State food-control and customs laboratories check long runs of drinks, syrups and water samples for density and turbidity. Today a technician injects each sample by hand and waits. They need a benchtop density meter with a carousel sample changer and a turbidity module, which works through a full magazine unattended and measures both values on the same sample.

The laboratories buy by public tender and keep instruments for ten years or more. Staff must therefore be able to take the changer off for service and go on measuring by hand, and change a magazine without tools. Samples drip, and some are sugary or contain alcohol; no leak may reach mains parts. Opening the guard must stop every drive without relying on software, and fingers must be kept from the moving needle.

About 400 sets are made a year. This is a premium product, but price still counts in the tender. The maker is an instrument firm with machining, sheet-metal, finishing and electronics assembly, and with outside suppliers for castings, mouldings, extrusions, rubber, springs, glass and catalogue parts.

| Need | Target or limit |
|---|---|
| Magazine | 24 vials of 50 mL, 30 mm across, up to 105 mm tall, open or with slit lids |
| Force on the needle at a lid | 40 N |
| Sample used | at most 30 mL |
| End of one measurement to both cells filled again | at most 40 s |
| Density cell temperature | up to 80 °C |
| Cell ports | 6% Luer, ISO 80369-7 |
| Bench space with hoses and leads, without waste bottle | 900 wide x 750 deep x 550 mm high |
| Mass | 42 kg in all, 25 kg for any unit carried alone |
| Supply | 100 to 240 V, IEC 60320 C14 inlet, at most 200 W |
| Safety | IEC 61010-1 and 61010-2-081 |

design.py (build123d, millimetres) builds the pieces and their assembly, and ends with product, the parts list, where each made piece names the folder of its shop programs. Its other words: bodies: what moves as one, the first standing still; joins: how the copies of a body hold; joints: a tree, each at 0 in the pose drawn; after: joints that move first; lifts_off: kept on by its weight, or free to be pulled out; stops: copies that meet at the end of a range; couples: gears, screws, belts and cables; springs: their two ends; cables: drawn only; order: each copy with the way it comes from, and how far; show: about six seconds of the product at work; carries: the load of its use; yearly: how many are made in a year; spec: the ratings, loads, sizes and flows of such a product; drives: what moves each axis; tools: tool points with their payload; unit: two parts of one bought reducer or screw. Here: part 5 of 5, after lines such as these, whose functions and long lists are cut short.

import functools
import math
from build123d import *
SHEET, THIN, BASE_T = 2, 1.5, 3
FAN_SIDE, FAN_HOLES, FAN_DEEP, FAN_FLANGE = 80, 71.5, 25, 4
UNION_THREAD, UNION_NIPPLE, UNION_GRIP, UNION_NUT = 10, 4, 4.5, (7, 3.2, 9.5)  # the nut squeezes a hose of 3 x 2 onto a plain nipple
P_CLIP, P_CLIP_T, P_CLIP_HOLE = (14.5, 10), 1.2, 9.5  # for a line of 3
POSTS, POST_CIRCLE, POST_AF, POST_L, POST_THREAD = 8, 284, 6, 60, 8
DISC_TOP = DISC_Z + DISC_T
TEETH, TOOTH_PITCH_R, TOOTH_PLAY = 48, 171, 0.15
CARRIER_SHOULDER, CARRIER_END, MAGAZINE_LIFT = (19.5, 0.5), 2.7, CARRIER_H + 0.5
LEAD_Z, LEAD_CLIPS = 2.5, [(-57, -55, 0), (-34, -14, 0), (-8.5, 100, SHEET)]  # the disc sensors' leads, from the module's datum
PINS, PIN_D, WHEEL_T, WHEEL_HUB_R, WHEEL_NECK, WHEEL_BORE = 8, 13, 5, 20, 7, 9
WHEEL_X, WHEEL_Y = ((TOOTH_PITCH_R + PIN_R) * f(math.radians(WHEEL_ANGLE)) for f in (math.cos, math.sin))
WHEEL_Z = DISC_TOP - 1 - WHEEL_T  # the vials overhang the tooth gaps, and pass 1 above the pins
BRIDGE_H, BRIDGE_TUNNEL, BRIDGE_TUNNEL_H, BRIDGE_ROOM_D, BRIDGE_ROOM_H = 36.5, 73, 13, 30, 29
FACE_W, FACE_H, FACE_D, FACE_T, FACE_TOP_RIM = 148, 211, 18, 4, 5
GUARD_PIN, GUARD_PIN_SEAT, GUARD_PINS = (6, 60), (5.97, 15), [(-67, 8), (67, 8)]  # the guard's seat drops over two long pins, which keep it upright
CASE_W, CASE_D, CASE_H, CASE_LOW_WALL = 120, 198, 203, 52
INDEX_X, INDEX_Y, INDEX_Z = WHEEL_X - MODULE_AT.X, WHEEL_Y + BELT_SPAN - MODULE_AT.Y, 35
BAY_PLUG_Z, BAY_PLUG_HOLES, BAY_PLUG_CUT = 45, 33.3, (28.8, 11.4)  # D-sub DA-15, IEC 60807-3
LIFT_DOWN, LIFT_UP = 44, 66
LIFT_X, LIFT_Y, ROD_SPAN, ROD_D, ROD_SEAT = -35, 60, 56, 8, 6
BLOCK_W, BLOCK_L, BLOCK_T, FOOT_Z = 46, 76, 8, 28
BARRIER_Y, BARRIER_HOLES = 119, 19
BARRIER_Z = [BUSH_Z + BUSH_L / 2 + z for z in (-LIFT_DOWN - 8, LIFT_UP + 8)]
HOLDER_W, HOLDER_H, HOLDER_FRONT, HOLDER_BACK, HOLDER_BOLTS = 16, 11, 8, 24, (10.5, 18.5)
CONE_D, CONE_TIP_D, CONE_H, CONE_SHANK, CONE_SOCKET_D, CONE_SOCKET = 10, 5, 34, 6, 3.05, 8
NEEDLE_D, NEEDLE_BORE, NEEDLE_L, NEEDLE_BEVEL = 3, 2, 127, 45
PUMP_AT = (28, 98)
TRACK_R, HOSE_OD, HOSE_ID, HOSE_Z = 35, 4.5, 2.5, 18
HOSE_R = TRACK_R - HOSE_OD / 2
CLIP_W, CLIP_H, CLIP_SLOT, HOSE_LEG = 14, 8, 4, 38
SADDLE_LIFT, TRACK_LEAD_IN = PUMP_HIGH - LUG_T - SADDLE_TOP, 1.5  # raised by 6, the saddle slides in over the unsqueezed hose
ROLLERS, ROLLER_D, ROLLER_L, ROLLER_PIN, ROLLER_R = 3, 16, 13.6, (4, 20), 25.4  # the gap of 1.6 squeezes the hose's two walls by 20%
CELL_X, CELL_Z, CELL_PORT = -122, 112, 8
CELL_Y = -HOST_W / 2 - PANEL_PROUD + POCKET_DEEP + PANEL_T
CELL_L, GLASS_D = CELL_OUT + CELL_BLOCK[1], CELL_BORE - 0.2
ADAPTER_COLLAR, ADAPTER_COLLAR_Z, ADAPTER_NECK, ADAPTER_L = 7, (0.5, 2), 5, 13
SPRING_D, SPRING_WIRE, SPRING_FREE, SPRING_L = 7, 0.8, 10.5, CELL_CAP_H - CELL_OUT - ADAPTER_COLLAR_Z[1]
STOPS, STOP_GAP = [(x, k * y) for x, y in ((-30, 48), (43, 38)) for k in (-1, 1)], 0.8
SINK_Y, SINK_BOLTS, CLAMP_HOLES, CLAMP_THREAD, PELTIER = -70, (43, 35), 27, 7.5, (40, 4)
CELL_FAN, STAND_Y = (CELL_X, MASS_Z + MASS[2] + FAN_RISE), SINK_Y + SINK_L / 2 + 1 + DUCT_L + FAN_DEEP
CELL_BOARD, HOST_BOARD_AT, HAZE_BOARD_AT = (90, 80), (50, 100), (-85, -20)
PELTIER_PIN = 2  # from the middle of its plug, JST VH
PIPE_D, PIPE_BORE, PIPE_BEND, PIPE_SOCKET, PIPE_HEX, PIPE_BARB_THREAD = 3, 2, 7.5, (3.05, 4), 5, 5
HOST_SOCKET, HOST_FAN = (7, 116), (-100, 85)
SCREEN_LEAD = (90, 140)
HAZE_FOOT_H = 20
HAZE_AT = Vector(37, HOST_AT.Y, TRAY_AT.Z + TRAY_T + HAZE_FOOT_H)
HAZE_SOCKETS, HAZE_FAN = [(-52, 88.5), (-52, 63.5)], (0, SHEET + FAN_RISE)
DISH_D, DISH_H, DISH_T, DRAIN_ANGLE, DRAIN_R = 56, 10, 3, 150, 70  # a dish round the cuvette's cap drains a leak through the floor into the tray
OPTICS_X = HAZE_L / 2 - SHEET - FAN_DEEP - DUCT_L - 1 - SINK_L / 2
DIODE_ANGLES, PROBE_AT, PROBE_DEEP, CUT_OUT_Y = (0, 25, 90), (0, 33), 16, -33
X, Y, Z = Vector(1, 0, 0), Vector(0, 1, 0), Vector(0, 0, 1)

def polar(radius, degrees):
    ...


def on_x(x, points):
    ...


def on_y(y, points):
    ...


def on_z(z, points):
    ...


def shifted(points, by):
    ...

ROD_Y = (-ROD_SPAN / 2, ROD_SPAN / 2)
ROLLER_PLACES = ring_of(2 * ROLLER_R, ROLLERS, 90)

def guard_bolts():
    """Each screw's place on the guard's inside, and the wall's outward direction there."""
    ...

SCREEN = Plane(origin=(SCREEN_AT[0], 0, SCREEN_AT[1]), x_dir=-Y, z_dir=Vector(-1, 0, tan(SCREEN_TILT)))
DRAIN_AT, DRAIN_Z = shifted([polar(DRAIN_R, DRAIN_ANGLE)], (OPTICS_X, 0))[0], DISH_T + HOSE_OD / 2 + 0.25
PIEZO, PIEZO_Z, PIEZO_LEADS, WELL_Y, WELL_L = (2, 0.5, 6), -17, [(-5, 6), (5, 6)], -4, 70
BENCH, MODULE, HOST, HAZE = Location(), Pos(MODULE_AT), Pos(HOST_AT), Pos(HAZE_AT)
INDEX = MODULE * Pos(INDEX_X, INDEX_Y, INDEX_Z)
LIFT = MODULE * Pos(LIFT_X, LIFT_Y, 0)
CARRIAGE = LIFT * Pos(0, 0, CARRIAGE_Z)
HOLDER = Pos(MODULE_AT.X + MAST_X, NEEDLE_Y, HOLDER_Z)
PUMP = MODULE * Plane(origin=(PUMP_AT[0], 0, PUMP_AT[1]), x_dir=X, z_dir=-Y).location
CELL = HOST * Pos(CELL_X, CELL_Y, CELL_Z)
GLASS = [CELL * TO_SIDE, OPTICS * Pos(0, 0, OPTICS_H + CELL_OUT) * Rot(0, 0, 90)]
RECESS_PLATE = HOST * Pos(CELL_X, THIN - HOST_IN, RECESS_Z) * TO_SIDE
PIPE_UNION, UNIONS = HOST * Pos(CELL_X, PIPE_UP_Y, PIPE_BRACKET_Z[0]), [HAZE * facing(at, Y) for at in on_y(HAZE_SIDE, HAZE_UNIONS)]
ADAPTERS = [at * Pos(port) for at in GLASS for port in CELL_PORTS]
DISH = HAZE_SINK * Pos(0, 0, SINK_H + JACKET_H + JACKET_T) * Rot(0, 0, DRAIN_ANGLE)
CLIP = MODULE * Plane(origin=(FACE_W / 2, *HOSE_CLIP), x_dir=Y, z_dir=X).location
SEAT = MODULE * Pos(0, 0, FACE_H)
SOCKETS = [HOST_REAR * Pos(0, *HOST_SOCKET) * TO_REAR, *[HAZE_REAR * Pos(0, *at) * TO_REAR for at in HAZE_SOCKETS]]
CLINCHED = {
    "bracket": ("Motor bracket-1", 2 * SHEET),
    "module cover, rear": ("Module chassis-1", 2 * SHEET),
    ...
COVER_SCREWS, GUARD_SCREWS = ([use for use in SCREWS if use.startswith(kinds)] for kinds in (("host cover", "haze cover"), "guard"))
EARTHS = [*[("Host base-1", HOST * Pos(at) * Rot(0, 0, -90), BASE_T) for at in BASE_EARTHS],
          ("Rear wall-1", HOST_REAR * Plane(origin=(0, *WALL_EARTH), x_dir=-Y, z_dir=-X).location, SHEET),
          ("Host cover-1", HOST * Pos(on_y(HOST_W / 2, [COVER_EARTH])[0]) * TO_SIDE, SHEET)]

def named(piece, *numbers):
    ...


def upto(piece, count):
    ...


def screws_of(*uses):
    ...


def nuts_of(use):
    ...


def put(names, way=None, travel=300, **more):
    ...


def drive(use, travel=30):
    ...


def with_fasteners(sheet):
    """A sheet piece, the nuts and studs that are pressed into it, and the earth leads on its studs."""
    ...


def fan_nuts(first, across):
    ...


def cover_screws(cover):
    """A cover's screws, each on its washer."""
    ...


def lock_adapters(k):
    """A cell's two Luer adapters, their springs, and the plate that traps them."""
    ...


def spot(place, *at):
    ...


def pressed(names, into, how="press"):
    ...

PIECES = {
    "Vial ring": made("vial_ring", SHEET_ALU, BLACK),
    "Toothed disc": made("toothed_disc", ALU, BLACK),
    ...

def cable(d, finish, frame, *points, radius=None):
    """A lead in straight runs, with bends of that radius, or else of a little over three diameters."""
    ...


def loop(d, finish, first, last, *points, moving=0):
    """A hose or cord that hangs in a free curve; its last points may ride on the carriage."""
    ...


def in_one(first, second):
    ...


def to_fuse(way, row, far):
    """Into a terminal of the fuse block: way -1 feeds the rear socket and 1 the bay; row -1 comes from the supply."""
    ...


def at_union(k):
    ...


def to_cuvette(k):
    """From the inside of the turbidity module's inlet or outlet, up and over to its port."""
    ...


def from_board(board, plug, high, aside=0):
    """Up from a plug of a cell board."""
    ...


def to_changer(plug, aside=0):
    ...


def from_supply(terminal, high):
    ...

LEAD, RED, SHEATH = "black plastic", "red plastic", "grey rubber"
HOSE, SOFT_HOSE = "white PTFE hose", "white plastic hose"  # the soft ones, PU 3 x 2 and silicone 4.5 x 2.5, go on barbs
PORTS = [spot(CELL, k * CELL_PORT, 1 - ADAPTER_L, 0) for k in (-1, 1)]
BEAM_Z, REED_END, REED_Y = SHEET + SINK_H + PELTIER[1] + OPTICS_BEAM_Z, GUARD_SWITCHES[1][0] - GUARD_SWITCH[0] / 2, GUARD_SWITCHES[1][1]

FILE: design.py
# Rails. Mains 100 to 240 V, 1.9 A at most: inlet with two-pole switch and fuse T 3.15 A, to the power supply. The switch cuts all drives.
# Earth: from the inlet to a stud in the base and one in the rear wall; supply and cover each have a lead to a stud of their own in the base.
# 24 V, 6.5 A, proof against shorts: to the computer (0.8 A with the screen), the cell board (2 A), the bay (0.6 A; 1.8 A as the pump starts)
# and the rear socket (1.75 A), so 5.2 A running and 6.4 A at most. Bay and rear socket each have a fuse of 3 A in the fuse block, and each made
# board has its own. 5 V, 0.5 A: from a converter on each board.
# CAN runs with the 24 V from the computer to all three boards; 120 ohm end it on the changer board and in the terminator. A TVS pair
# stands at each bus plug. The plugs are JST: VH for the Peltier element, PH for steppers, guard and laser, XH for the rest.
# Changer board: index motor U4 (1.25 A peak a phase), lift motor U5 (0.66 A), pump motor U6 (1.6 A), four inputs for light barriers and disc sensors.
# Both stepper drivers report a stall. All three drivers take their 24 V through relays K1 and K2 (5 A) in series, whose coils (8 mA each) are fed through the guard's two
# reed switches in series: lifting the guard cuts the drives' supply without the controller, and so is the machine's stop.
CABLES = [
    cable(2, "brown plastic", HOST, (147, 142, 95), *from_supply(3, 95)[::-1]),
    cable(2, "blue plastic", HOST, (147, 128, 95), *from_supply(2, 95)[::-1]),
    cable(2, "green plastic", HOST, (147, 135, 99), (102, 135, 99), (102, 135, 5.7), (112, 135, 5.7)),
    cable(2, "green plastic", HOST, (127, 150, 5.7), (117, 150, 5.7), (117, 150, 70), *from_supply(1, 70)[::-1]),
    cable(2, "green plastic", HOST, (72, 150, 5.7), (60, 150, 5.7), (60, 150, 40), (-20, 152, 120), (60, 152, 195), (100, 156, 120), (120, 160.3, 130), (120, 160.3, 152)),
    cable(2, "green plastic", HOST, (147, 135, 100.5), (135, 135, 100.5), (135, 100, 125), (174.3, 100, 125), (174.3, 100, 142)),
    cable(4, SHEATH, HOST, *from_supply(-3, 159), to_fuse(-1, -1, 0)[1]),
    cable(4, SHEATH, HOST, *to_fuse(-1, 1, 75)[::-1], (110, 75, 171), (130, 7, 118), (168, 7, 118)),
    cable(4, SHEATH, HOST, *from_supply(-1, 50), *from_board(HOST_BOARD_AT, "bus", 50, -1)[::-1]),
    cable(4, SHEATH, HOST, *from_supply(-2, 64), (100.5, 88, 64), (100.5, 88, 32)),
    cable(4, SHEATH, HOST, *from_supply(0, 159), *to_fuse(1, -1, 65)),

    cable(4, SHEATH, HOST, *to_fuse(1, 1, 56)[::-1], (28, 50, 150), (28, 50, 48), (28, 31, 48)),
    cable(2.5, LEAD, HOST, (100.5, -5, 32), (100.5, -5, 114), (140, 7, 114), (168, 7, 114)),
    cable(2.5, LEAD, HOST, (100.5, 95, 32), (100.5, 95, 56), *from_board(HOST_BOARD_AT, "bus", 56, 2)[::-1]),
    cable(2.5, LEAD, HOST, *from_board(HOST_BOARD_AT, "bus on", 43), (19, 52, 43), (19, 31, 48)),
    cable(5, LEAD, HOST, (100.5, 81, 32), (100.5, 81, SCREEN_LEAD[1]), (-150, *SCREEN_LEAD), (-228, *SCREEN_LEAD)),  # screen
    cable(1.6, LEAD, HOST, *from_board(HOST_BOARD_AT, "Peltier", 134, PELTIER_PIN), (-20, 55, 134), *on_x(CELL_X - 16, [(50, 134), (-23, 134), (-23, 85), (SINK_Y + 20, 85)])),
    cable(1.6, RED, HOST, *from_board(HOST_BOARD_AT, "Peltier", 139, -PELTIER_PIN), *on_z(139, [(-20, 55), (CELL_X - 8, 40), (CELL_X - 8, -15), (CELL_X - 2, -27), (CELL_X - 2, -42)])),
    cable(1.6, RED, HOST, (CELL_X + 2, -42, 139), (CELL_X + 2, -18, 139), *on_x(CELL_X + 45.5, [(-18, 139), (-18, 58), (-42, 58), (-51, 49), (SINK_Y + 10, 49)])),
    cable(1.6, RED, HOST, *on_x(CELL_X + 41.5, [(SINK_Y + 10, 49), (-51, 49), (-42, 58), (-23, 58), (-23, 85)]), (CELL_X + 16, -23, 85), (CELL_X + 16, SINK_Y + 20, 85)),
    cable(3, LEAD, HOST, *from_board(HOST_BOARD_AT, "cell", 146), (-100, 84, 146), *on_x(CELL_X, [(40, 146), (-11, 146), (-11, CELL_Z), (CELL_Y + CELL_L + 14, CELL_Z)])),
    *[cable(0.4, RED, GLASS[0], *on_x(k * CELL_PORT, [(1.75, PIEZO_Z - 3), (1.75, PIEZO_Z - 6)]), (*at, -40), (*at, -CELL_L)) for k, at in zip((-1, 1), PIEZO_LEADS)],
    cable(2.5, LEAD, HOST, *from_board(HOST_BOARD_AT, "fan", 72, 1.25), (175, 40, 72), (175, HOST_FAN[0] + FAN_SIDE / 2, 72)),
    cable(2.5, LEAD, HOST, *from_board(HOST_BOARD_AT, "fan", 100, -1.25), *on_z(100, [(-55, 50), (-68, STAND_Y - 2), (CELL_X + FAN_SIDE / 2, STAND_Y - 2)])),
    cable(2.5, LEAD, HOST, *from_board(HOST_BOARD_AT, "air", 38), *on_z(38, [(-10, 42), (-97, 39), (-119, 32.5)]), (-119, 32.5, 20), (-109, 32.5, 20)),
    cable(3, SOFT_HOSE, HOST, (-73, 32.5, 40), (-73, 32.5, 64), (-62, 5, 64), (-62, -125, 76), (CELL_X, -125, 76), (CELL_X, -137, 76)),  # drying air
    loop(6, "black rubber", X, -X, spot(SOCKETS[1], 0, 0, 37.5), (256, 347, 334), (303, 352, 310), (348, 360, 262), (378, 368, 206), (388, 375, 152),
         (379, 382, 99), (350, 388, 70), (315, 392, 60.5), (284, 396, 70), (268, 398, 95), (259, 400, 118), (240, 400, 125), spot(SOCKETS[0], 0, 0, 37.5)),
    *[cable(4, SHEATH, HAZE, *on_z(z, [(134, y), (105, y), (80, -62), (-20, -62)]), *from_board(HAZE_BOARD_AT, plug, z)[::-1])
      for (y, z), plug in zip(HAZE_SOCKETS, ("bus", "bus on"))],
    cable(1.6, LEAD, HAZE, *from_board(HAZE_BOARD_AT, "Peltier", 44, PELTIER_PIN), (-40, 12, 44), (OPTICS_X - 20, 12, 44)),
    cable(1.6, RED, HAZE, *from_board(HAZE_BOARD_AT, "Peltier", 118, -PELTIER_PIN), *on_y(CUT_OUT_Y - 1.5, [(14, 118), (14, 96), (OPTICS_X - 10, 96)])),
    cable(1.6, RED, HAZE, *on_y(CUT_OUT_Y + 1.5, [(OPTICS_X - 10, 96), (14, 96), (14, 113)]), *on_x(8, [(-56, 113), (-56, 30), (-45.5, 20), (-45.5, 8)]), (OPTICS_X - 10, -45.5, 8)),
    cable(1.6, RED, HAZE, *on_y(-41.5, [(OPTICS_X - 10, 8), (8, 8), (8, 30), (-32, 30)]), (-32, -12, 44), (OPTICS_X - 20, -12, 44)),
    cable(2.5, LEAD, HAZE, *from_board(HAZE_BOARD_AT, "fan", 30), (-60, -66, 30), (141, -66, 30), (141, HAZE_FAN[0] - FAN_SIDE / 2, 30)),
    cable(2.5, LEAD, HAZE, *from_board(HAZE_BOARD_AT, "laser", BEAM_Z), (-50, 0, BEAM_Z), (OPTICS_X - 50, 0, BEAM_Z)),
    cable(2.5, LEAD, HAZE, *from_board(HAZE_BOARD_AT, "cell", 140), (OPTICS_X, PROBE_AT[1], 140), (OPTICS_X, PROBE_AT[1], 98)),
    *[cable(2, LEAD, HAZE, *from_board(HAZE_BOARD_AT, f"diode {k}", 124 + 3 * k), (10, 34 + 4 * k, 124 + 3 * k),
            *[(*shifted([polar(r, angle)], (OPTICS_X, 0))[0], z) for r, z in ((62, 124 + 3 * k), (62, BEAM_Z), (46, BEAM_Z))])
      for k, angle in enumerate(DIODE_ANGLES, 1)],
    cable(4, SHEATH, MODULE, (0, CASE_D - 8, BAY_PLUG_Z), (0, CASE_D - 35, BAY_PLUG_Z), *to_changer("bus")),
    cable(3, LEAD, MODULE, (INDEX_X, INDEX_Y + 26, 64), (INDEX_X, 130, 64), *to_changer("index")),
    cable(3, LEAD, MODULE, (LIFT_X, LIFT_Y + 26, 8), (LIFT_X, 155, 8), *to_changer("lift")),
    *[cable(1.6, colour, MODULE, (PUMP_AT[0] + 12 * k, 106, PUMP_AT[1]), (PUMP_AT[0] + 12 * k, 130, PUMP_AT[1]), *to_changer("pump", 1.25 * k))
      for k, colour in ((-1, RED), (1, LEAD))],
    *[cable(2, LEAD, MODULE, (-50, BARRIER_Y + 3, z), (-50, 140, z), *to_changer(plug)) for z, plug in zip(BARRIER_Z, ("low", "high"))],
    *[cable(1.2, colour, MODULE, *on_z(203.5, [(k * REED_END, REED_Y + 1.5), (2 * k, REED_Y + 1.5)]), (2 * k, 22, 198), (2 * k, 130, 198), *to_changer("guard", k))
      for k, colour in ((-1, RED), (1, LEAD))],
    cable(1.2, RED, MODULE, *on_z(203.5, [(k * REED_END, REED_Y - 1.5) for k in (-1, 1)])),
    cable(2, LEAD, MODULE, *on_z(LEAD_Z, [(-23.5, -42), (-32, -42), (-32, -8)]), *on_z(SHEET + LEAD_Z, [(-32, 3), (-32, 15), (-7, 28), (-7, 140)]), (-7, 140, 128), *to_changer("tooth")),
    cable(2, LEAD, MODULE, *on_z(LEAD_Z, [(-37.8, -86.6), (-38.5, -78), (-57, -68), (-57, -42), (-36, -24), (-36, -8)]),
          *on_z(SHEET + LEAD_Z, [(-36, 3), (-36, 18), (-10, 32), (-10, 144)]), (-10, 144, 144), *to_changer("home")),
    # The sample's way: needle, density cell, turbidity cell, return pipe to the recess, pump, waste. It holds 9 mL up to the second cell's outlet.
    # The pump draws 0.9 mL a turn, 100 mL a minute, so 25 mL flush both cells in 15 s; run backward, it drains them into the vial.
    # The waste hose lies free
    loop(3, HOSE, -Y, -Z, PORTS[0], (-120, 165, 141), (-114, 130, 165), (-96, 120, 180), (-60, 118, 202), (-53, 122, 254), (-39, 135, 266), (-22, 150, 259),
         spot(HOLDER, 0, 0, HOLDER_H + CONE_H + 2), moving=4),  # 310 long, for the whole stroke
    in_one(loop(3, HOSE, -Y, -Z, PORTS[1], (-118, 190, 136), (-101, 170, 163), (-78, 182, 207), (-27, 203, 236), (33, 204, 217), (72, 205, 186), (96, 208, 162),
                spot(CLIP, 0, P_CLIP[1] / 2 + 1, PIPE_D / 2 + P_CLIP_T)),
           loop(3, HOSE, -Z, -Y, spot(CLIP, 0, -P_CLIP[1] / 2 - 1, PIPE_D / 2 + P_CLIP_T), (111, 215, 98), (129, 219, 68), (170, 217, 21), (212, 230, 3), (242, 291, 2),
                (224, 380, 2), (200, 470, 2), (194, 555, 3), (172, 610, 60), (144, 605, 215), (139, 565, 279), (139, 520, 290), at_union(1))),
    to_cuvette(0), to_cuvette(1),
    loop(3, HOSE, Y, -Z, at_union(2), (115, 520, 290), (104, 565, 277), (45, 595, 215), (-70, 585, 140), (-119, 566.5, 65), at_union(0)),
    cable(HOSE_OD, SOFT_HOSE, DISH, (DISH_D / 2 - DISH_T, 0, DRAIN_Z), (DRAIN_R, 0, DRAIN_Z), (DRAIN_R, 0, HAZE_AT.Z - HAZE_FOOT_H / 2 - DISH.position.Z)),
    loop(HOSE_OD, SOFT_HOSE, -Y, Z, spot(RECESS_PLATE, 0, 0, PIPE_BARB_THREAD + 4.5), (-112, 205, 22), (-95, 200, 6), (-55, 195, 17), (-27, 192, 46), (6, 192, 54),
         spot(PUMP, -HOSE_R, -HOSE_LEG - 2, HOSE_Z)),
    loop(HOSE_OD, SOFT_HOSE, -Z, X, spot(PUMP, HOSE_R, -HOSE_LEG - 2, HOSE_Z), (95, 192, 58), (105, 192, 40), (112, 190, 14), (140, 185, 2.5), (210, 168, 2.5),
         (272, 135, 2.5)),
]

ORDER = [
    *with_fasteners("Host base-1"),
    put(upto("Clinch standoff", 4), -Z, 20), put(upto("Host foot", 4), -Z, 20), drive("host feet"),
    put("Recess plate-1", Y, 20), {"group": "return pipe", "steps": [put("Return pipe-1"), put("Pipe barb-1", -Y, 10), put("Pipe union-1", Z, 10)]},
    put("@return pipe", path=[[0, 20, 0], [0, 0, -50]]), put("Recess nut-1", -Y, 20),
    put("Pipe bracket-1", Z, 60), drive("pipe bracket"), put("Fitting nut-2", Z, 30), put("Union nut-1", Z, 30),
    {"group": "rear wall", "steps": [
        *with_fasteners("Rear wall-1"), put("Fan-1", -X, 60), *fan_nuts(1, Y), drive("host fan"), put("Cowl-1", X, 40), drive("cowl"),
        put("Mains inlet-1", X, 50), put("Bus socket-1", X, 30), put("Socket nut-1", -X, 20)]},
    put("@rear wall", Z), drive("rear wall"), {"group": "front wall", "steps": with_fasteners("Front wall-1")}, put("@front wall", Z), drive("front wall"),
    put("Grommet-2", -X, 20),
    {"group": "panel bracket", "steps": with_fasteners("Panel bracket-1")}, put("@panel bracket", -Y, 60), drive("panel bracket"),
    put("Lifting ledge-1", -X, 30), drive("ledge"),
    {"group": "host shell", "steps": [
        put("Host shell-1"), put(upto("Threaded insert", 4), X, 100), put(named("Long shell post", 1, 2) + named("Short shell post", 1, 2), X, 100),
        put("Touch screen-1", SCREEN.z_dir, 60)]},
    put("@host shell", -X, 40), put(screws_of("host shell"), path=[[120, 0, 0], [0, 0, 300]]),
    {"group": "density cell", "steps": [
        put("Counter-mass-1"), *[put([f"Mount {part}-{k}" for part in ("stud", "rubber", "foot")], -Z, 20) for k in (1, 2, 3, 4)], put(upto("Stop pin", 4), -Z, 20),
        put("Heat sink-1", Z, 50), drive("host sink"), put("Sink cut-out-1", Z, 50), put("Peltier element-1", Z, 20), put("Cell block-1", Z, 60),
        put(upto("Disc springs", 4), Z, 50), drive("cell block", 60), put("Cell ring-1", -Y, 40), put("Cell ring-3", Y, 20),
        put(["Density cell-1", *upto("Cell piezo", 2), "Cell probe-1", "Cell head-1"], Y, 130), drive("cell head"), put("Cell cement-1", in_place="poured"),
        put("Cell cap-1", -Y, 20), drive("cell cap 1"), *lock_adapters(1), put("Thermal cut-out-1", Z, 20), put("Cell jacket-1", Z, 70)]},
    put("@density cell", path=[[0, 0, BASE_T + STOP_GAP + 0.4], [0, 35, 0], [12, 0, 0], [0, 0, 300]]), drive("mounts"),
    put(upto("Stop washer", 4), -Z, 20), drive("stops"),
    put(upto("Computer post", 4), Z), drive("computer posts"), put("Computer-1", path=[[-3, 0, 0], [0, 0, 10], [-35, 0, 0], [0, 0, 250]]), drive("computer"),
    {"group": "bay wall", "steps": [
        *with_fasteners("Bay wall-1"), put("Bay socket-1", -Y, 30), drive("bay socket"), put(upto("Bay pin", 2), -Y, 30), drive("bay pins"),
        put("Fuse block-1", Y, 30), drive("fuses", 190)]},
    put("@bay wall", Z), drive("bay wall"), {"group": "bay side", "steps": with_fasteners("Bay side-1")}, put("@bay side", Z), drive("bay side"), drive("bay corner"),
    put("Power supply-1", Z), drive("supply"), put("Air pump-1", Z), drive("air pump"),
    {"group": "cell fan", "steps": [*with_fasteners("Fan stand-1"), put("Fan-3", -Y, 40), *fan_nuts(9, X), drive("cell fan"), put("Air duct-1", -Y, 20)]},
    put("@cell fan", path=[[4, 0, 0], [0, 0, 300]]), drive("fan stand"),
    put("Cell board-1", Z), drive("host board"),
    {"group": "host cover", "steps": with_fasteners("Host cover-1")}, put("@host cover", Z), *cover_screws("host"),
    {"group": "cell panel", "steps": [put("Cell panel-1"), put("Air fitting-1", -Y, 40), put("Fitting nut-1", Y, 20)]},
    put("@cell panel", -Y, 60), put(upto("Washer M3", 2), -Y, 40), drive("cell panel", 40),
    {"group": "changer", "steps": [
        *with_fasteners("Module chassis-1"), put("Lead clip-3", Z), put(named("Clinch standoff", 9, 10, 11, 12), Y, 20), put("Changer board-1", -Y, 220), drive("changer board"),
        put("Bay plug-1", Y, 20), drive("bay plug"), put(upto("Light barrier", 2), X, 40), drive("barriers"),
        {"group": "arm", "steps": [
            put("Support arm-1"),
            {"group": "carrier", "steps": [
                put("Carrier-1"), *[put([f"{which} hub bearing {ring}-1" for ring in ("inner", "outer")], -Z, 20) for which in ("Upper", "Lower")],
                put("Circlip-1", -Z, 10)]},
            # The bare arm is warmed to 80 C and takes the outer rings without force on the balls.
            put("@carrier", Z, 30), put("Glide pad-1", Z, 20), put(upto("Dowel", 2), Z, 20),
            put(upto("Disc sensor", 2), Z, 20), drive("sensors"), put(upto("Lead clip", 2), Z, 10), put(upto("Arm foot", 2), -Z, 10),
            put(["Bearing 688 inner-1", "Bearing 688 outer-1"], Z, 20)]},
        put("@arm", -Z, 60), drive("arm"),
        {"group": "lift", "steps": [
            put("Lift foot-1"), put(["Lift motor-1", "Lead screw-1"], -Z, 195), drive("lift motor"), put(upto("Guide rod", 2), Z, 30),
            put(named("Buffer ring", 1, 2), Z, 185),
            {"group": "carriage", "steps": [
                put("Carriage-1"), put(upto("Bush", 2), Z, 50), put(named("Bush circlip", 1, 2), -Z, 10), put(named("Bush circlip", 3, 4), Z, 10),
                put("Lead nut-1", Z, 30), drive("lead nut"), put(named("Dowel", 3, 4), -X, 20), put("Mast-1", -X, 20), drive("mast"),
                put("Flag-1", -X, 20), drive("flag")]},
            put("@carriage", Z, 130), put(named("Buffer ring", 3, 4), Z, 20),
            {"group": "lift head", "steps": [put("Lift head-1"), put(["Bearing 688 inner-3", "Bearing 688 outer-3"], -Z, 20)]},
            put("@lift head", Z, 20)]},
        put("@lift", path=[[3, 0, 0], [0, 0, 3], [0, -12, 0], [0, 0, 230]]), drive("lift"),
        {"group": "index motor", "steps": [
            *with_fasteners("Motor bracket-1"), put(["Index motor-1", "Index motor shaft-1"], Z, 40), drive("index motor"), put("Small pulley-1", -Z, 30), drive("small pulley", 12)]},
        put("@index motor", Z),
        # The belt is laid and tensioned with the front open; the face comes down behind the bridge, and its leads are plugged before the cover goes on.
        {"group": "pin wheel", "steps": [
            put("Wheel shaft-1"), put("Pin wheel-1", Z, 40), put("Large pulley-1", Z, 30), drive("large pulley"),
            put(["Bearing 688 inner-2", "Bearing 688 outer-2"], Z, 20)]},
        put("@pin wheel", Z), put("Belt-1", in_place="threaded"), put("Drive bridge-1", Z), drive("bridge"), drive("bracket"),
        {"group": "face", "steps": [
            put("Module face-1"), put(upto("Guard pin", 2), Z, 20), put(upto("Guard switch", 2), -Z, 10),
            put(["Pump motor-1", "Pump motor shaft-1"], Y, 40), put("Pump base-1", -Y, 30), drive("pump"), put("Hose guide-1", -Y, 20)]},
        put("@face", path=[[0, 0, BRIDGE_H + 1.5], [0, -120, 0], [0, 0, 220]]), drive("face left"), drive("face right, low"),
        {"group": "module cover", "steps": with_fasteners("Module cover-1")}, put("@module cover", path=[[0, FACE_D, 0], [140, 0, 0]]),
        drive("module cover"), drive("module cover, rear"), drive("face right, high"), put("Stripper-1", -Y, 40), drive("stripper"),
        put("Hose clip-1", X, 20), put("Washer M4-9", X, 20), drive("hose clip"),
        {"group": "rotor", "steps": [put("Pump rotor-1"), put(upto("Roller pin", 3), -Y, 30), put(upto("Roller", 3), -Y, 30)]},
        put("@rotor", -Y, 40), drive("rotor", 20),
        {"group": "pump hose", "steps": [put("Pump hose-1"), put(upto("Hose coupler", 2), -Z, 15)]},
        put("@pump hose", -Y, 30), put("Rotor disc-1", -Y, 20), drive("rotor disc"),
        put("Pump saddle-1", path=[[0, 0, SADDLE_LIFT - 0.2], [0, -40, 0]]), put("Saddle screw-1", Z, 20),
        {"group": "magazine", "steps": [
            put("Hub-1"), put("Toothed disc-1", -Z, 20), drive("hub"), put(upto("Ring spacer", POSTS), Z, 20), drive("spacers"), put("Vial ring-1", Z, 40),
            put(upto("Post", POSTS), Z, 20), put("Vial ring-2", Z, 20), drive("posts")]},
        put("@magazine", path=[[0, 0, MAGAZINE_LIFT], [0, -200, 0]]), put("Knob-1", Z, 45),
        put("Needle holder-1", Z, 60), drive("holder"),
        {"group": "needle", "steps": [put("Needle head-1"), put("Needle-1", -Z, 20)]},
        put("@needle", Z, 150), drive("cone"), put("Hose end-1", Z, 20), put("Needle cone-1", Z, 40)]},
    put("@changer", -Y), put(screws_of("module"), path=[[0, -170, 0], [0, 0, 200]]),
    {"group": "tray", "steps": [put("Tray-1"), put(upto("Tray pad", 4), -Z, 10), put(upto("Lug pad", 3), -X, 10)]}, put("@tray", Z, 150),
    {"group": "turbidity module", "steps": [
        *with_fasteners("Haze base-1"), put(named("Clinch standoff", 5, 6, 7, 8), -Z, 20), put(upto("Haze foot", 4), -Z, 20), drive("haze feet"),
        {"group": "haze shell", "steps": [
            put("Haze shell-1"), put(named("Threaded insert", 5, 6, 7, 8), X, 100), put(named("Long shell post", 3, 4) + named("Short shell post", 3, 4), X, 100)]},
        put("@haze shell", -X, 40), drive("haze shell"), put("Fan-2", Z), *fan_nuts(5, Y), drive("haze fan"),
        put(named("Bus socket", 2, 3), X, 30), put(named("Socket nut", 2, 3), -X, 20), put("Air duct-2", -X, 20), put("Grommet-1", -Z, 20),
        put(upto("Bulkhead union", 2), Y, 30), put(named("Fitting nut", 3, 4), -Y, 20), put(named("Union nut", 2, 3), Y, 20), put(named("Union nut", 4, 5), -Y, 15),
        put("Cell board-2", Z), drive("haze board"), put("Heat sink-2", Z), drive("haze sink"), put("Sink cut-out-2", Z), put("Peltier element-2", Z),
        {"group": "optics", "steps": [
            put("Optics block-1"), put("Cell ring-2", Z, 20), put("Turbidity cell-1", Z, 60), put("Cell cap-2", Z, 20), drive("cell cap 2"),
            put("Laser-1", -X, 40), put("Optics cut-out-1", Z, 20), put("Temperature probe-1", Z, 30),
            *[put(f"Photodiode-{k}", Vector(*polar(1, angle)), 40) for k, angle in enumerate(DIODE_ANGLES, 1)]]},
        put("@optics", Z), put(named("Disc springs", 5, 6, 7, 8), Z), drive("optics", 70), put("Optics jacket-1", Z), put("Drip dish-1", Z), *lock_adapters(2),
        put("Haze cover-1", Z), *cover_screws("haze")]},
    put("@turbidity module", Z, 150),
    put(["Plug ring-1", "Link plug-1"], X, 30), put(["Plug ring-2", "Link plug-2"], X, 30), put(["Terminator ring-1", "Terminator-1"], X, 30),
    {"group": "guard", "steps": [
        *with_fasteners("Guard frame-1"), put(upto("Guard stud", 4), -Y, 20), put("Guard seat-1", Y, 20), put(upto("Guard nut", 4), Y, 20),
        put(upto("Guard magnet", 2), -Z, 10), put("Guard-1", -Y, 30),
        *[step for k, (at, way) in enumerate(guard_bolts()) for step in (put(f"Rubber washer-{k + 1}", way, 20), drive(f"guard {k}"))]]},
    put("@guard", Z, 340),
]

# Screws on turning parts are set with medium thread locker.
LOCKED = {"large pulley": "Large pulley-1", "small pulley": "Small pulley-1", "rotor": "Pump rotor-1", "rotor disc": "Pump rotor-1"}

product = {
    "name": "Carousel sample changer on a density meter with turbidity module",
    "yearly": 400,
    "pieces": PIECES,
    "bodies": {
        "frame": ["Host base-1"],
        "carousel": ["Toothed disc-1", "Hub-1", "Knob-1", "Carrier-1", "Circlip-1", "Lower hub bearing inner-1", "Upper hub bearing inner-1", *upto("Vial ring", 2),
                     *upto("Post", POSTS), *upto("Ring spacer", POSTS), *screws_of("posts", "spacers", "hub")],
        "pin wheel": ["Pin wheel-1", "Wheel shaft-1", "Large pulley-1", *named("Bearing 688 inner", 1, 2), *screws_of("large pulley")],
        "index rotor": ["Index motor shaft-1", "Small pulley-1", *screws_of("small pulley")],
        "carriage": ["Carriage-1", *upto("Bush", 2), *upto("Bush circlip", 4), "Lead nut-1", "Flag-1", "Mast-1", "Needle holder-1", "Needle head-1", "Needle cone-1",
                     "Hose end-1", "Needle-1", *named("Dowel", 3, 4), *screws_of("lead nut", "mast", "flag", "holder", "cone")],
        "lead screw": ["Lead screw-1", "Bearing 688 inner-3"],
        "pump rotor": ["Pump motor shaft-1", "Pump rotor-1", "Rotor disc-1", *upto("Roller pin", ROLLERS), *screws_of("rotor", "rotor disc")],
        **{f"roller {k}": [f"Roller-{k}"] for k in range(1, ROLLERS + 1)},
        "guard": ["Guard frame-1", "Guard-1", "Guard seat-1", *upto("Guard stud", 4), *upto("Guard nut", 4), *upto("Guard magnet", 2),
                  *upto("Rubber washer", len(GUARD_SCREWS)), *screws_of(*GUARD_SCREWS), *[nuts_of(use)[0] for use in GUARD_SCREWS]],
    },
    "joins": [
        *[[nut, sheet, "press"] for use, (sheet, grip) in CLINCHED.items() for nut in nuts_of(use)],
        *[[f"Earth stud-{k}", sheet, "press"] for k, (sheet, at, t) in enumerate(EARTHS, 1)],
        *[[screws_of(use)[0], into, "glue"] for use, into in LOCKED.items()],  # thread locker
        *pressed(upto("Clinch standoff", 4), "Host base-1"), *pressed(named("Clinch standoff", 5, 6, 7, 8), "Haze base-1"),
        *pressed(named("Clinch standoff", 9, 10, 11, 12), "Module chassis-1"),
        *pressed(upto("Threaded insert", 4), "Host shell-1"), *pressed(named("Threaded insert", 5, 6, 7, 8), "Haze shell-1"),  # melted in
        *pressed(named("Luer adapter", 1, 2), "Density cell-1"), *pressed(named("Luer adapter", 3, 4), "Turbidity cell-1"),
        *pressed(["Density cell-1", "Cell block-1"], "Cell cement-1", "glue"), *pressed(["Turbidity cell-1", "Drip dish-1"], "Cell cap-2", "glue"),
        *pressed(["Pipe barb-1", "Pipe union-1"], "Return pipe-1", "braze"),
        ["Touch screen-1", "Host shell-1", "glue"], ["Recess plate-1", "Host base-1", "glue"], ["Cell jacket-1", "Heat sink-1", "glue"],
        ["Optics jacket-1", "Cell cap-2", "press"], ["Air duct-1", "Fan-3", "press"], ["Air duct-2", "Fan-2", "press"],
        *pressed(["Laser-1", "Temperature probe-1", *upto("Photodiode", 3)], "Optics block-1", "glue"),
        ["Peltier element-1", "Cell block-1", "clamp"], ["Peltier element-2", "Optics block-1", "clamp"],  # four sprung screws draw block and sink onto it
        ["Mains inlet-1", "Rear wall-1", "snap"], ["Grommet-1", "Haze base-1", "snap"], ["Grommet-2", "Front wall-1", "snap"],
        ["Thermal cut-out-1", "Cell block-1", "glue"], ["Optics cut-out-1", "Optics block-1", "glue"], *[[f"Sink cut-out-{k}", f"Heat sink-{k}", "glue"] for k in (1, 2)],
        *pressed(upto("Tray pad", 4) + upto("Lug pad", 3), "Tray-1", "glue"), *pressed(upto("Tray pad", 4), "Host cover-1", "rests"), *pressed(upto("Haze foot", 4), "Tray-1", "rests"),
        *pressed(["Glide pad-1", *upto("Dowel", 2), "Bearing 688 outer-1"], "Support arm-1"), *pressed(upto("Arm foot", 2) + upto("Lead clip", 2), "Support arm-1", "glue"),
        ["Lead clip-3", "Module chassis-1", "glue"],
        *pressed(["Lower hub bearing outer-1", "Upper hub bearing outer-1"], "Support arm-1"), ["Circlip-1", "Carrier-1", "snap"],
        *pressed(["Lower hub bearing inner-1", "Upper hub bearing inner-1"], "Carrier-1"),
        *pressed(upto("Guard pin", 2), "Module face-1"), *pressed(upto("Guard switch", 2), "Module face-1", "glue"),
        *pressed(upto("Guard magnet", 2), "Guard seat-1", "glue"), *pressed(upto("Guard stud", 4), "Guard frame-1"), *pressed(named("Dowel", 3, 4), "Carriage-1"),
        *pressed(["Pin wheel-1", *named("Bearing 688 inner", 1, 2)], "Wheel shaft-1"),
        ["Bearing 688 outer-3", "Lift head-1", "press"], ["Bearing 688 inner-3", "Lead screw-1", "press"],  # the inner ring is a push fit on the thread's crests
        *[[f"Buffer ring-{k}", f"Guide rod-{2 - k % 2}", "press"] for k in (1, 2, 3, 4)],
        *[[f"Bush circlip-{k}", f"Bush-{2 - k % 2}", "snap"] for k in (1, 2, 3, 4)], ["Needle-1", "Needle head-1", "braze"],
        *pressed(upto("Roller pin", ROLLERS), "Pump rotor-1"), *pressed(upto("Hose coupler", 2), "Pump hose-1"),
        ["Pump hose-1", "Pump base-1", "clamp"],  # it is pushed into two slots that are 0.5 narrower
    ],
    "joints": [
        {"name": "needle", "type": "slide", "on": "frame", "moves": "carriage", "at": spot(CARRIAGE, 0, ROD_Y[0], 0), "axis": [0, 0, 1], "range": [-LIFT_DOWN, LIFT_UP]},
        {"name": "carousel", "type": "hinge", "on": "frame", "moves": "carousel", "at": [0, 0, DISC_TOP], "axis": [0, 0, 1], "after": {"needle": LIFT_UP}},
        {"name": "pump", "type": "hinge", "on": "frame", "moves": "pump rotor", "at": spot(PUMP), "axis": [0, 1, 0]},
        {"name": "pin wheel", "type": "hinge", "on": "frame", "moves": "pin wheel", "at": [WHEEL_X, WHEEL_Y, WHEEL_Z], "axis": [0, 0, 1]},
        {"name": "index rotor", "type": "hinge", "on": "frame", "moves": "index rotor", "at": spot(INDEX), "axis": [0, 0, 1]},
        {"name": "lead screw", "type": "hinge", "on": "frame", "moves": "lead screw", "at": spot(LIFT, 0, 0, FOOT_Z), "axis": [0, 0, 1]},
        *[{"name": f"roller {k}", "type": "hinge", "on": "pump rotor", "moves": f"roller {k}", "at": spot(PUMP, *at, HOSE_Z), "axis": [0, 1, 0]}
          for k, at in enumerate(ROLLER_PLACES, 1)],
        {"name": "guard", "type": "slide", "on": "frame", "moves": "guard", "at": spot(SEAT, *GUARD_PINS[0], 0), "axis": [0, 0, 1],
         "range": [0, GUARD_PIN[1] - GUARD_PIN_SEAT[1] - 5], "lifts_off": True},
    ],
    "stops": [{"joint": "needle", "at": -LIFT_DOWN, "between": ["Bush-1", "Buffer ring-1"]},
              {"joint": "needle", "at": LIFT_UP, "between": ["Bush-1", "Buffer ring-3"]},
              {"joint": "guard", "at": 0, "between": ["Guard seat-1", "Module face-1"]}],
    "springs": [{"copy": f"Adapter spring-{k}", "from": ["frame", spot(at, 0, 0, ADAPTER_COLLAR_Z[1])], "to": ["frame", spot(at, 0, 0, ADAPTER_COLLAR_Z[1] + SPRING_L)]}
                for k, at in enumerate(ADAPTERS, 1)],
    "couples": [
        {"follows": "pin wheel", "drive": "carousel", "ratio": -TEETH / PINS, "between": ["Pin wheel-1", "Toothed disc-1"]},
        {"follows": "index rotor", "drive": "pin wheel", "between": ["Small pulley-1", "Large pulley-1"], "belt": "Belt-1"},
        {"follows": "lead screw", "drive": "needle", "ratio": -360 / 2, "between": ["Lead screw-1", "Lead nut-1"], "unit": True},
    ],
    # Carousel: 0.19 N m at the driver's current, 12 to 1, 85% of it arrives. Needle: 0.084 N m on Tr8 x 2 gives 80 N at rest and 65 N at 600 rpm; the
    # ball bushes take 2.3 N m each at the rated load and cost under 2 N. The needle buckles at 107 N. Holding current and the self-locking screw are the brakes.
    "drives": [
        {"joint": "carousel", "by": ["Index motor-1", "Index motor shaft-1"], "rated": 1.2, "peak": 1.9, "speed": 15},
        {"joint": "needle", "by": ["Lift motor-1", "Lead screw-1"], "rated": 40, "peak": 60, "speed": 20},
        {"joint": "pump", "by": ["Pump motor-1", "Pump motor shaft-1"], "rated": 1.5, "peak": 2, "speed": 660},
    ],
    "tools": [{"on": "Needle-1", "at": spot(HOLDER, 0, 0, CONE_SOCKET - NEEDLE_L), "payload_kg": 0.1},
              {"on": "Toothed disc-1", "at": [0, 0, DISC_TOP], "payload_kg": 2.4}],
    "cables": CABLES,
    "order": ORDER,
    # One cycle
    "show": [{"move": {"needle": LIFT_UP}, "seconds": 1}, {"move": {"carousel": 15}, "seconds": 0.8}, {"move": {"needle": -LIFT_DOWN}, "seconds": 1.3},
             {"move": {"pump": 900}, "seconds": 1.5, "steady": True}, {"move": {"needle": LIFT_UP}, "seconds": 1.3}, {"move": {"carousel": 45}, "seconds": 1.2}],
    "carries": [{"on": ["Toothed disc-1"], "newtons": 24}],
    "spec": {"grams": 36500, "volts": 230, "watts": 170, "hot": {"Peltier element-1": 95, "Peltier element-2": 40},
             "loads": [{"on": "Needle-1", "newtons": 40, "way": [0, 0, 1], "at": spot(HOLDER, 0, 0, CONE_SOCKET - NEEDLE_L)}],
             "flows": [{"of": "water", "bar": 1, "bore": 1.8, "in": spot(HOLDER, 0, 0, CONE_SOCKET - NEEDLE_L + 4), "out": spot(HOLDER, 0, 0, HOLDER_H + CONE_H)},
                       {"of": "water", "bar": 1, "bore": 1.8, "in": spot(CELL, -CELL_PORT, -10, 0), "out": spot(CELL, CELL_PORT, -10, 0)},
                       {"of": "water", "bar": 1, "bore": 1.6, "in": spot(GLASS[1], -CELL_PORT, 0, 10), "out": spot(GLASS[1], CELL_PORT, 0, 10)},
                       {"of": "water", "bar": 1, "bore": 1.4, "in": spot(PIPE_UNION, 0, 0, UNION_THREAD), "out": spot(RECESS_PLATE, 0, 0, PIPE_BARB_THREAD)}]},
}
